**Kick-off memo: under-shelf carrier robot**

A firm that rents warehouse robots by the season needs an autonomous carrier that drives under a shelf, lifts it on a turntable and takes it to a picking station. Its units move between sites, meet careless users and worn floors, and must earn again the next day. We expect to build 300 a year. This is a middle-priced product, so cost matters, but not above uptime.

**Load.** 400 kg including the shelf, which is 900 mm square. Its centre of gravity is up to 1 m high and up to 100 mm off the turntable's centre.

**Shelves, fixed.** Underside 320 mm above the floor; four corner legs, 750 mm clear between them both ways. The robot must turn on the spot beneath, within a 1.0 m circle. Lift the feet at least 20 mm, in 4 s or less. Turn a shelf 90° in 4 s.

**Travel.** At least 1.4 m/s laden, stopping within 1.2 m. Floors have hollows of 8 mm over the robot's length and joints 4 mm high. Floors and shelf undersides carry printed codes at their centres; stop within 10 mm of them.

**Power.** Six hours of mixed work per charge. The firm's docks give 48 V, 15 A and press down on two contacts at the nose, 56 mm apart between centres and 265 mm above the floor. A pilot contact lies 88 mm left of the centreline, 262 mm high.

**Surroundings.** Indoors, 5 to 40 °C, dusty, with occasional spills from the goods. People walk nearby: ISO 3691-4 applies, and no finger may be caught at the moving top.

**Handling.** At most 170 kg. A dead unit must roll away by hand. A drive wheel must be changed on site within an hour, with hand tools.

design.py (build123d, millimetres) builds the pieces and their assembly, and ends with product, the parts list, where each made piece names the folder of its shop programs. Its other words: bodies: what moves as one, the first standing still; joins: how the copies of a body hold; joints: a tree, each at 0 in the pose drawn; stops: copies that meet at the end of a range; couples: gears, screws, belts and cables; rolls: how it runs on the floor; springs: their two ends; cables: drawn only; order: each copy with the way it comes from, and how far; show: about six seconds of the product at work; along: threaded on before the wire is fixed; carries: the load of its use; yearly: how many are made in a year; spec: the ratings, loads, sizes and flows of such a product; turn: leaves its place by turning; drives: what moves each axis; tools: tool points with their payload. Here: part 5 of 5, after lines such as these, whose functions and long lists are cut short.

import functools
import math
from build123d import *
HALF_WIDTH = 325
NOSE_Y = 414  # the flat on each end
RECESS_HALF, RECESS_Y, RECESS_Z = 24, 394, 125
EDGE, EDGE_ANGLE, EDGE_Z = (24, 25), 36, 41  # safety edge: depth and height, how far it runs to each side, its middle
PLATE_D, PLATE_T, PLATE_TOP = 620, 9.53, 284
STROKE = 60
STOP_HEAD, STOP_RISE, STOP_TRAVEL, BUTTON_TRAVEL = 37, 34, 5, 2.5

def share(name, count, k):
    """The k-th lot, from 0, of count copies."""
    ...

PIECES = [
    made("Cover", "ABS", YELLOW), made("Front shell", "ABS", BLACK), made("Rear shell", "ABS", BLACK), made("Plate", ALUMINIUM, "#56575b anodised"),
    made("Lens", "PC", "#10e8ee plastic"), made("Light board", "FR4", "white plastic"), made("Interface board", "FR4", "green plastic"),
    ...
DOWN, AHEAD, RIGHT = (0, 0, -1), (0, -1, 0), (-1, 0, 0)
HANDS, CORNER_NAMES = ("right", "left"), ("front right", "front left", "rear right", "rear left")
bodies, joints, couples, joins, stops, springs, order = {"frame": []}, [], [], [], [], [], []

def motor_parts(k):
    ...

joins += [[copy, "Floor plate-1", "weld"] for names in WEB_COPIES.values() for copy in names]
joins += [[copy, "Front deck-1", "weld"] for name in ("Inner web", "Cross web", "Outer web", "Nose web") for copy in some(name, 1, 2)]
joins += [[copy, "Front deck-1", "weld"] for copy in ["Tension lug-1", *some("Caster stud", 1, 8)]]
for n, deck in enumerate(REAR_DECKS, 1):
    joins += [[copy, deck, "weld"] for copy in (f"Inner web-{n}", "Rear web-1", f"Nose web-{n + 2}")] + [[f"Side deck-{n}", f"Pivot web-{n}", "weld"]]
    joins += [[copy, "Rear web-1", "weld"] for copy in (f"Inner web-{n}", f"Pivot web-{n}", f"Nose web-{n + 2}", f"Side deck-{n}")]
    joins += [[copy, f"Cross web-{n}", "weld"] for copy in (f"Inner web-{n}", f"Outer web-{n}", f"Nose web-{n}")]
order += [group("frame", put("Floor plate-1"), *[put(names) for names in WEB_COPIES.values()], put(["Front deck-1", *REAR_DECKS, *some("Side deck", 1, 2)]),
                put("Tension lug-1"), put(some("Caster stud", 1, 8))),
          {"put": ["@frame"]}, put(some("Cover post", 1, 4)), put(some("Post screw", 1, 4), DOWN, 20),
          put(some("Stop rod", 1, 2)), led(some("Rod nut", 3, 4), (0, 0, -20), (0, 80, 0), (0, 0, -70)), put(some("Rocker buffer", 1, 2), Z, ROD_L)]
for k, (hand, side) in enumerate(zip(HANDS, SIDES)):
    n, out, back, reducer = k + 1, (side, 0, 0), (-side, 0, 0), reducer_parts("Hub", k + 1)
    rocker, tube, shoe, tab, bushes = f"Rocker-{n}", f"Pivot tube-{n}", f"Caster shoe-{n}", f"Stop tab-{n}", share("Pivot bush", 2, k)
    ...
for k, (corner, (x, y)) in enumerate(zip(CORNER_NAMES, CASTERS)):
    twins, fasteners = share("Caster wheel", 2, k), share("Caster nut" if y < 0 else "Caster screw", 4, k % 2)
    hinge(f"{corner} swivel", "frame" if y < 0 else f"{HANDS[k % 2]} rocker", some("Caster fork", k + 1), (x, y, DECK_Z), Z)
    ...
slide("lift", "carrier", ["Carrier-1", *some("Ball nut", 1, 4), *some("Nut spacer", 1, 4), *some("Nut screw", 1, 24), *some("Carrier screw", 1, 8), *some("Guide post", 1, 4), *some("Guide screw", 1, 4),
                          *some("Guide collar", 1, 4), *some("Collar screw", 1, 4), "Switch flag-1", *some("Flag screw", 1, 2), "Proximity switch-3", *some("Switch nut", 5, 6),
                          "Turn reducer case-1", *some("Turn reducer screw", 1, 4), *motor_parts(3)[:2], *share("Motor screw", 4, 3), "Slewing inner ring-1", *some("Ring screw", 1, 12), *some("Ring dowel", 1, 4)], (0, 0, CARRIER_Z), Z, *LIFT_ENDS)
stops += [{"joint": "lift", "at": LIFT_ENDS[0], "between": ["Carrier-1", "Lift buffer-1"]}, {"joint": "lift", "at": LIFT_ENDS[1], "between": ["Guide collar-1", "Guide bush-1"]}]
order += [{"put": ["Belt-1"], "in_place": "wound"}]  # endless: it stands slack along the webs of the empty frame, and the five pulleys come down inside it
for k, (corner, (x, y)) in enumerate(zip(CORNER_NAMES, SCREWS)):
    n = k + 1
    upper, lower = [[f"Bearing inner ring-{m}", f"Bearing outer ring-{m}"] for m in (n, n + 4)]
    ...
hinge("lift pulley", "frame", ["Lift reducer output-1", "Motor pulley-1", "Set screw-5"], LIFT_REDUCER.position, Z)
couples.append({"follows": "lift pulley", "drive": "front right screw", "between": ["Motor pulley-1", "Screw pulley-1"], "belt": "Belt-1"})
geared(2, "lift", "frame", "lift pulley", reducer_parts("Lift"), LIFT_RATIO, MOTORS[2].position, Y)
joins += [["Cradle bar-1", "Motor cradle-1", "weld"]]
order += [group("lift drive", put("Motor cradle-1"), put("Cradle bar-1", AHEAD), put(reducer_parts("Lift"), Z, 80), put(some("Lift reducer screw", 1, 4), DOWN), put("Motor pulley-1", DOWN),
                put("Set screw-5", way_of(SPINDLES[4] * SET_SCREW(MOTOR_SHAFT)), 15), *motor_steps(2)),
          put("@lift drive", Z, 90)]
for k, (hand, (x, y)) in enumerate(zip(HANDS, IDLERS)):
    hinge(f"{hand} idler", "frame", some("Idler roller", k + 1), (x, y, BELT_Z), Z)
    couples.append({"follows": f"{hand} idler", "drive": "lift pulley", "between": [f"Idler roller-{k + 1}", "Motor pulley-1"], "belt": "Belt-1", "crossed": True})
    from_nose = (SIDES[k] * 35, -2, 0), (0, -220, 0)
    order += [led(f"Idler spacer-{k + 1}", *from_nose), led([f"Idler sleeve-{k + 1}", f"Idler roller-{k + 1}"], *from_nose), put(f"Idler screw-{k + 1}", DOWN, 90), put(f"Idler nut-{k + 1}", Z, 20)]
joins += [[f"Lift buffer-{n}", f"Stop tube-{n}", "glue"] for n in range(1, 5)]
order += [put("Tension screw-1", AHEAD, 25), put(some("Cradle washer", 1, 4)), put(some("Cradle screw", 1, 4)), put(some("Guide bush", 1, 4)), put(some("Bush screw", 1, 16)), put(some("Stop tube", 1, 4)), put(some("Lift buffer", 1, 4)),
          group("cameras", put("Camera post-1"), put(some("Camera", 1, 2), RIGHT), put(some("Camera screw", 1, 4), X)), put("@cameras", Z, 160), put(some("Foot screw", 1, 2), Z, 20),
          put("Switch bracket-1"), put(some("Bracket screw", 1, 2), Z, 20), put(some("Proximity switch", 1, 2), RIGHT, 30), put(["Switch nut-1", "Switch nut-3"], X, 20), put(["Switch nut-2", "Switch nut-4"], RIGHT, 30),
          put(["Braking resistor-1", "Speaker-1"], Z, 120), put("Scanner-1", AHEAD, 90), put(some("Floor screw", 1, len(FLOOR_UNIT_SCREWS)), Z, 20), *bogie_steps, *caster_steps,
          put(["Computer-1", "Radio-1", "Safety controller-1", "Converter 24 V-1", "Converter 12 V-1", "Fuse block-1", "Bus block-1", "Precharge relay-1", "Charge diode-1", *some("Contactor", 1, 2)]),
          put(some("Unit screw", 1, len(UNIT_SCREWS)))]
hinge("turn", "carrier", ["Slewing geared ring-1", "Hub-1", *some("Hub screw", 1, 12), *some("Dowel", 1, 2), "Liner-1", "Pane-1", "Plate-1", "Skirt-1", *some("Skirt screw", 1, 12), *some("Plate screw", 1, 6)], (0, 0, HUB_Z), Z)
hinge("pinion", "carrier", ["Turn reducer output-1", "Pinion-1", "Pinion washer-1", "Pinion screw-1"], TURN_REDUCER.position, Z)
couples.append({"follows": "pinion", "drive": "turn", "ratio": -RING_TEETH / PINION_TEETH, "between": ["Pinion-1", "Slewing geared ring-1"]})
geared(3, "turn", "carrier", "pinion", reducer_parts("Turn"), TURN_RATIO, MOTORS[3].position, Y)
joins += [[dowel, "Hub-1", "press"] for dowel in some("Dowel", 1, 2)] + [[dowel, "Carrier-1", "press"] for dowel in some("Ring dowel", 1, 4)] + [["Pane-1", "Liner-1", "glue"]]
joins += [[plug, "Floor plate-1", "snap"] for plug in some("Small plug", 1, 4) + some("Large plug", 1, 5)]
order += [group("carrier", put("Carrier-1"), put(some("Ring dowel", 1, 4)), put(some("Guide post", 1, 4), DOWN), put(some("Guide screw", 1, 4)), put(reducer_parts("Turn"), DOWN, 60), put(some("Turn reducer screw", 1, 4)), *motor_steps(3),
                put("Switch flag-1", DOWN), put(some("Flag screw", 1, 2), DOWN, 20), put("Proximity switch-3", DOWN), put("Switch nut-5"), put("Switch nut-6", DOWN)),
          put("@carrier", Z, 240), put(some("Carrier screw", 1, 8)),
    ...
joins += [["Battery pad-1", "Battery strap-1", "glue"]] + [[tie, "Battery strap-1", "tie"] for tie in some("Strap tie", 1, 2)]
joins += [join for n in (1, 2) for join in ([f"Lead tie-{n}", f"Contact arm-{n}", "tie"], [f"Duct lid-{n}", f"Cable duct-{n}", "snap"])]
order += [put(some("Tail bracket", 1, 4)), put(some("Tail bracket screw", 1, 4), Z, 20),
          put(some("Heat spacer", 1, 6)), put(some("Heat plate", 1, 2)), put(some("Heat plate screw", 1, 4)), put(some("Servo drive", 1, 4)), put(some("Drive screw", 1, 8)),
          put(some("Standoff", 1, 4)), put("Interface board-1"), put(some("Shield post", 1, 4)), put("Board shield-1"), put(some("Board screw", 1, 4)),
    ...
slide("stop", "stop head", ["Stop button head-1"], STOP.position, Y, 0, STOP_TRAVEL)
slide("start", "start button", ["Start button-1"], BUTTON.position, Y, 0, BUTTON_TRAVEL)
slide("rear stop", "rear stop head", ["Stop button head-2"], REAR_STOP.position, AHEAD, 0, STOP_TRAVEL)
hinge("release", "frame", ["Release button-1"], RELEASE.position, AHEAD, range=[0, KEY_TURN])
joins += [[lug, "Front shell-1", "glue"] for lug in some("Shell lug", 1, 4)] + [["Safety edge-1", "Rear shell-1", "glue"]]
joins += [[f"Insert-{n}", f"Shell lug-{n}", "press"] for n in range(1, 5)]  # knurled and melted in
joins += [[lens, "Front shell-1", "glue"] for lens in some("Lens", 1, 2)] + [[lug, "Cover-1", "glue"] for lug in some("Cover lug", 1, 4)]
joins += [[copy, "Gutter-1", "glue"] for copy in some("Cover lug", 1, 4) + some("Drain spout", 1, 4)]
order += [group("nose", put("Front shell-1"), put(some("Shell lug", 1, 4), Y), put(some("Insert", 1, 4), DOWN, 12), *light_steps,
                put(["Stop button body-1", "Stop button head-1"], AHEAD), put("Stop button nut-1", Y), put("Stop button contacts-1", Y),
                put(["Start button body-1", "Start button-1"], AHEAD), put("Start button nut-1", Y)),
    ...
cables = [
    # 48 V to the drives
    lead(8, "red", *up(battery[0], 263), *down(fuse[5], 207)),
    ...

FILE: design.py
product = {
    "name": "Under-shelf carrier robot, 400 kg",
    "yearly": 300,
    "pieces": {name: piece for entry in PIECES for name, piece in entry.items()},
    "bodies": bodies, "joins": joins, "joints": joints, "stops": stops, "springs": springs, "couples": couples,
    "rolls": {"along": list(AHEAD), "wheels": [[f"{hand} wheel", f"Tyre-{k + 1}"] for k, hand in enumerate(HANDS)] + [[f"{corner} caster", *share("Caster wheel", 2, k)] for k, corner in enumerate(CORNER_NAMES)]},
    # The servo drives limit the current to these peaks; the lift is rated by its belt, not by its motor
    "drives": [*[{"joint": f"{hand} wheel", "by": motor_parts(k)[::2], "rated": 23, "peak": 60, "speed": 900, "brake": True} for k, hand in enumerate(HANDS)],
               {"joint": "lift", "by": motor_parts(2)[::2], "rated": 6500, "peak": 9000, "speed": 20, "brake": True},
               {"joint": "turn", "by": motor_parts(3)[::2], "rated": 150, "peak": 300, "speed": 60, "brake": True}],
    "tools": [{"on": "Plate-1", "at": [0, 0, PLATE_TOP], "payload_kg": 400}],
    "carries": [{"on": ["Plate-1"], "newtons": 3924}],
    "cables": cables,
    "order": order,
    "show": [{"move": {"roll": 400}, "seconds": 1.5}, {"move": {"lift": STROKE}, "seconds": 1.5}, {"move": {"turn": 90}, "seconds": 1.5}, {"light": True, "move": {"roll": 0}, "seconds": 1.5}, {"move": {"lift": 0}, "seconds": 1}],
    "spec": {"size": [RECESS_Y + STOP_RISE + NOSE_Y + EDGE[0], 2 * HALF_WIDTH, PLATE_TOP], "grams": 135000, "volts": 48, "run_hours": 6},
}
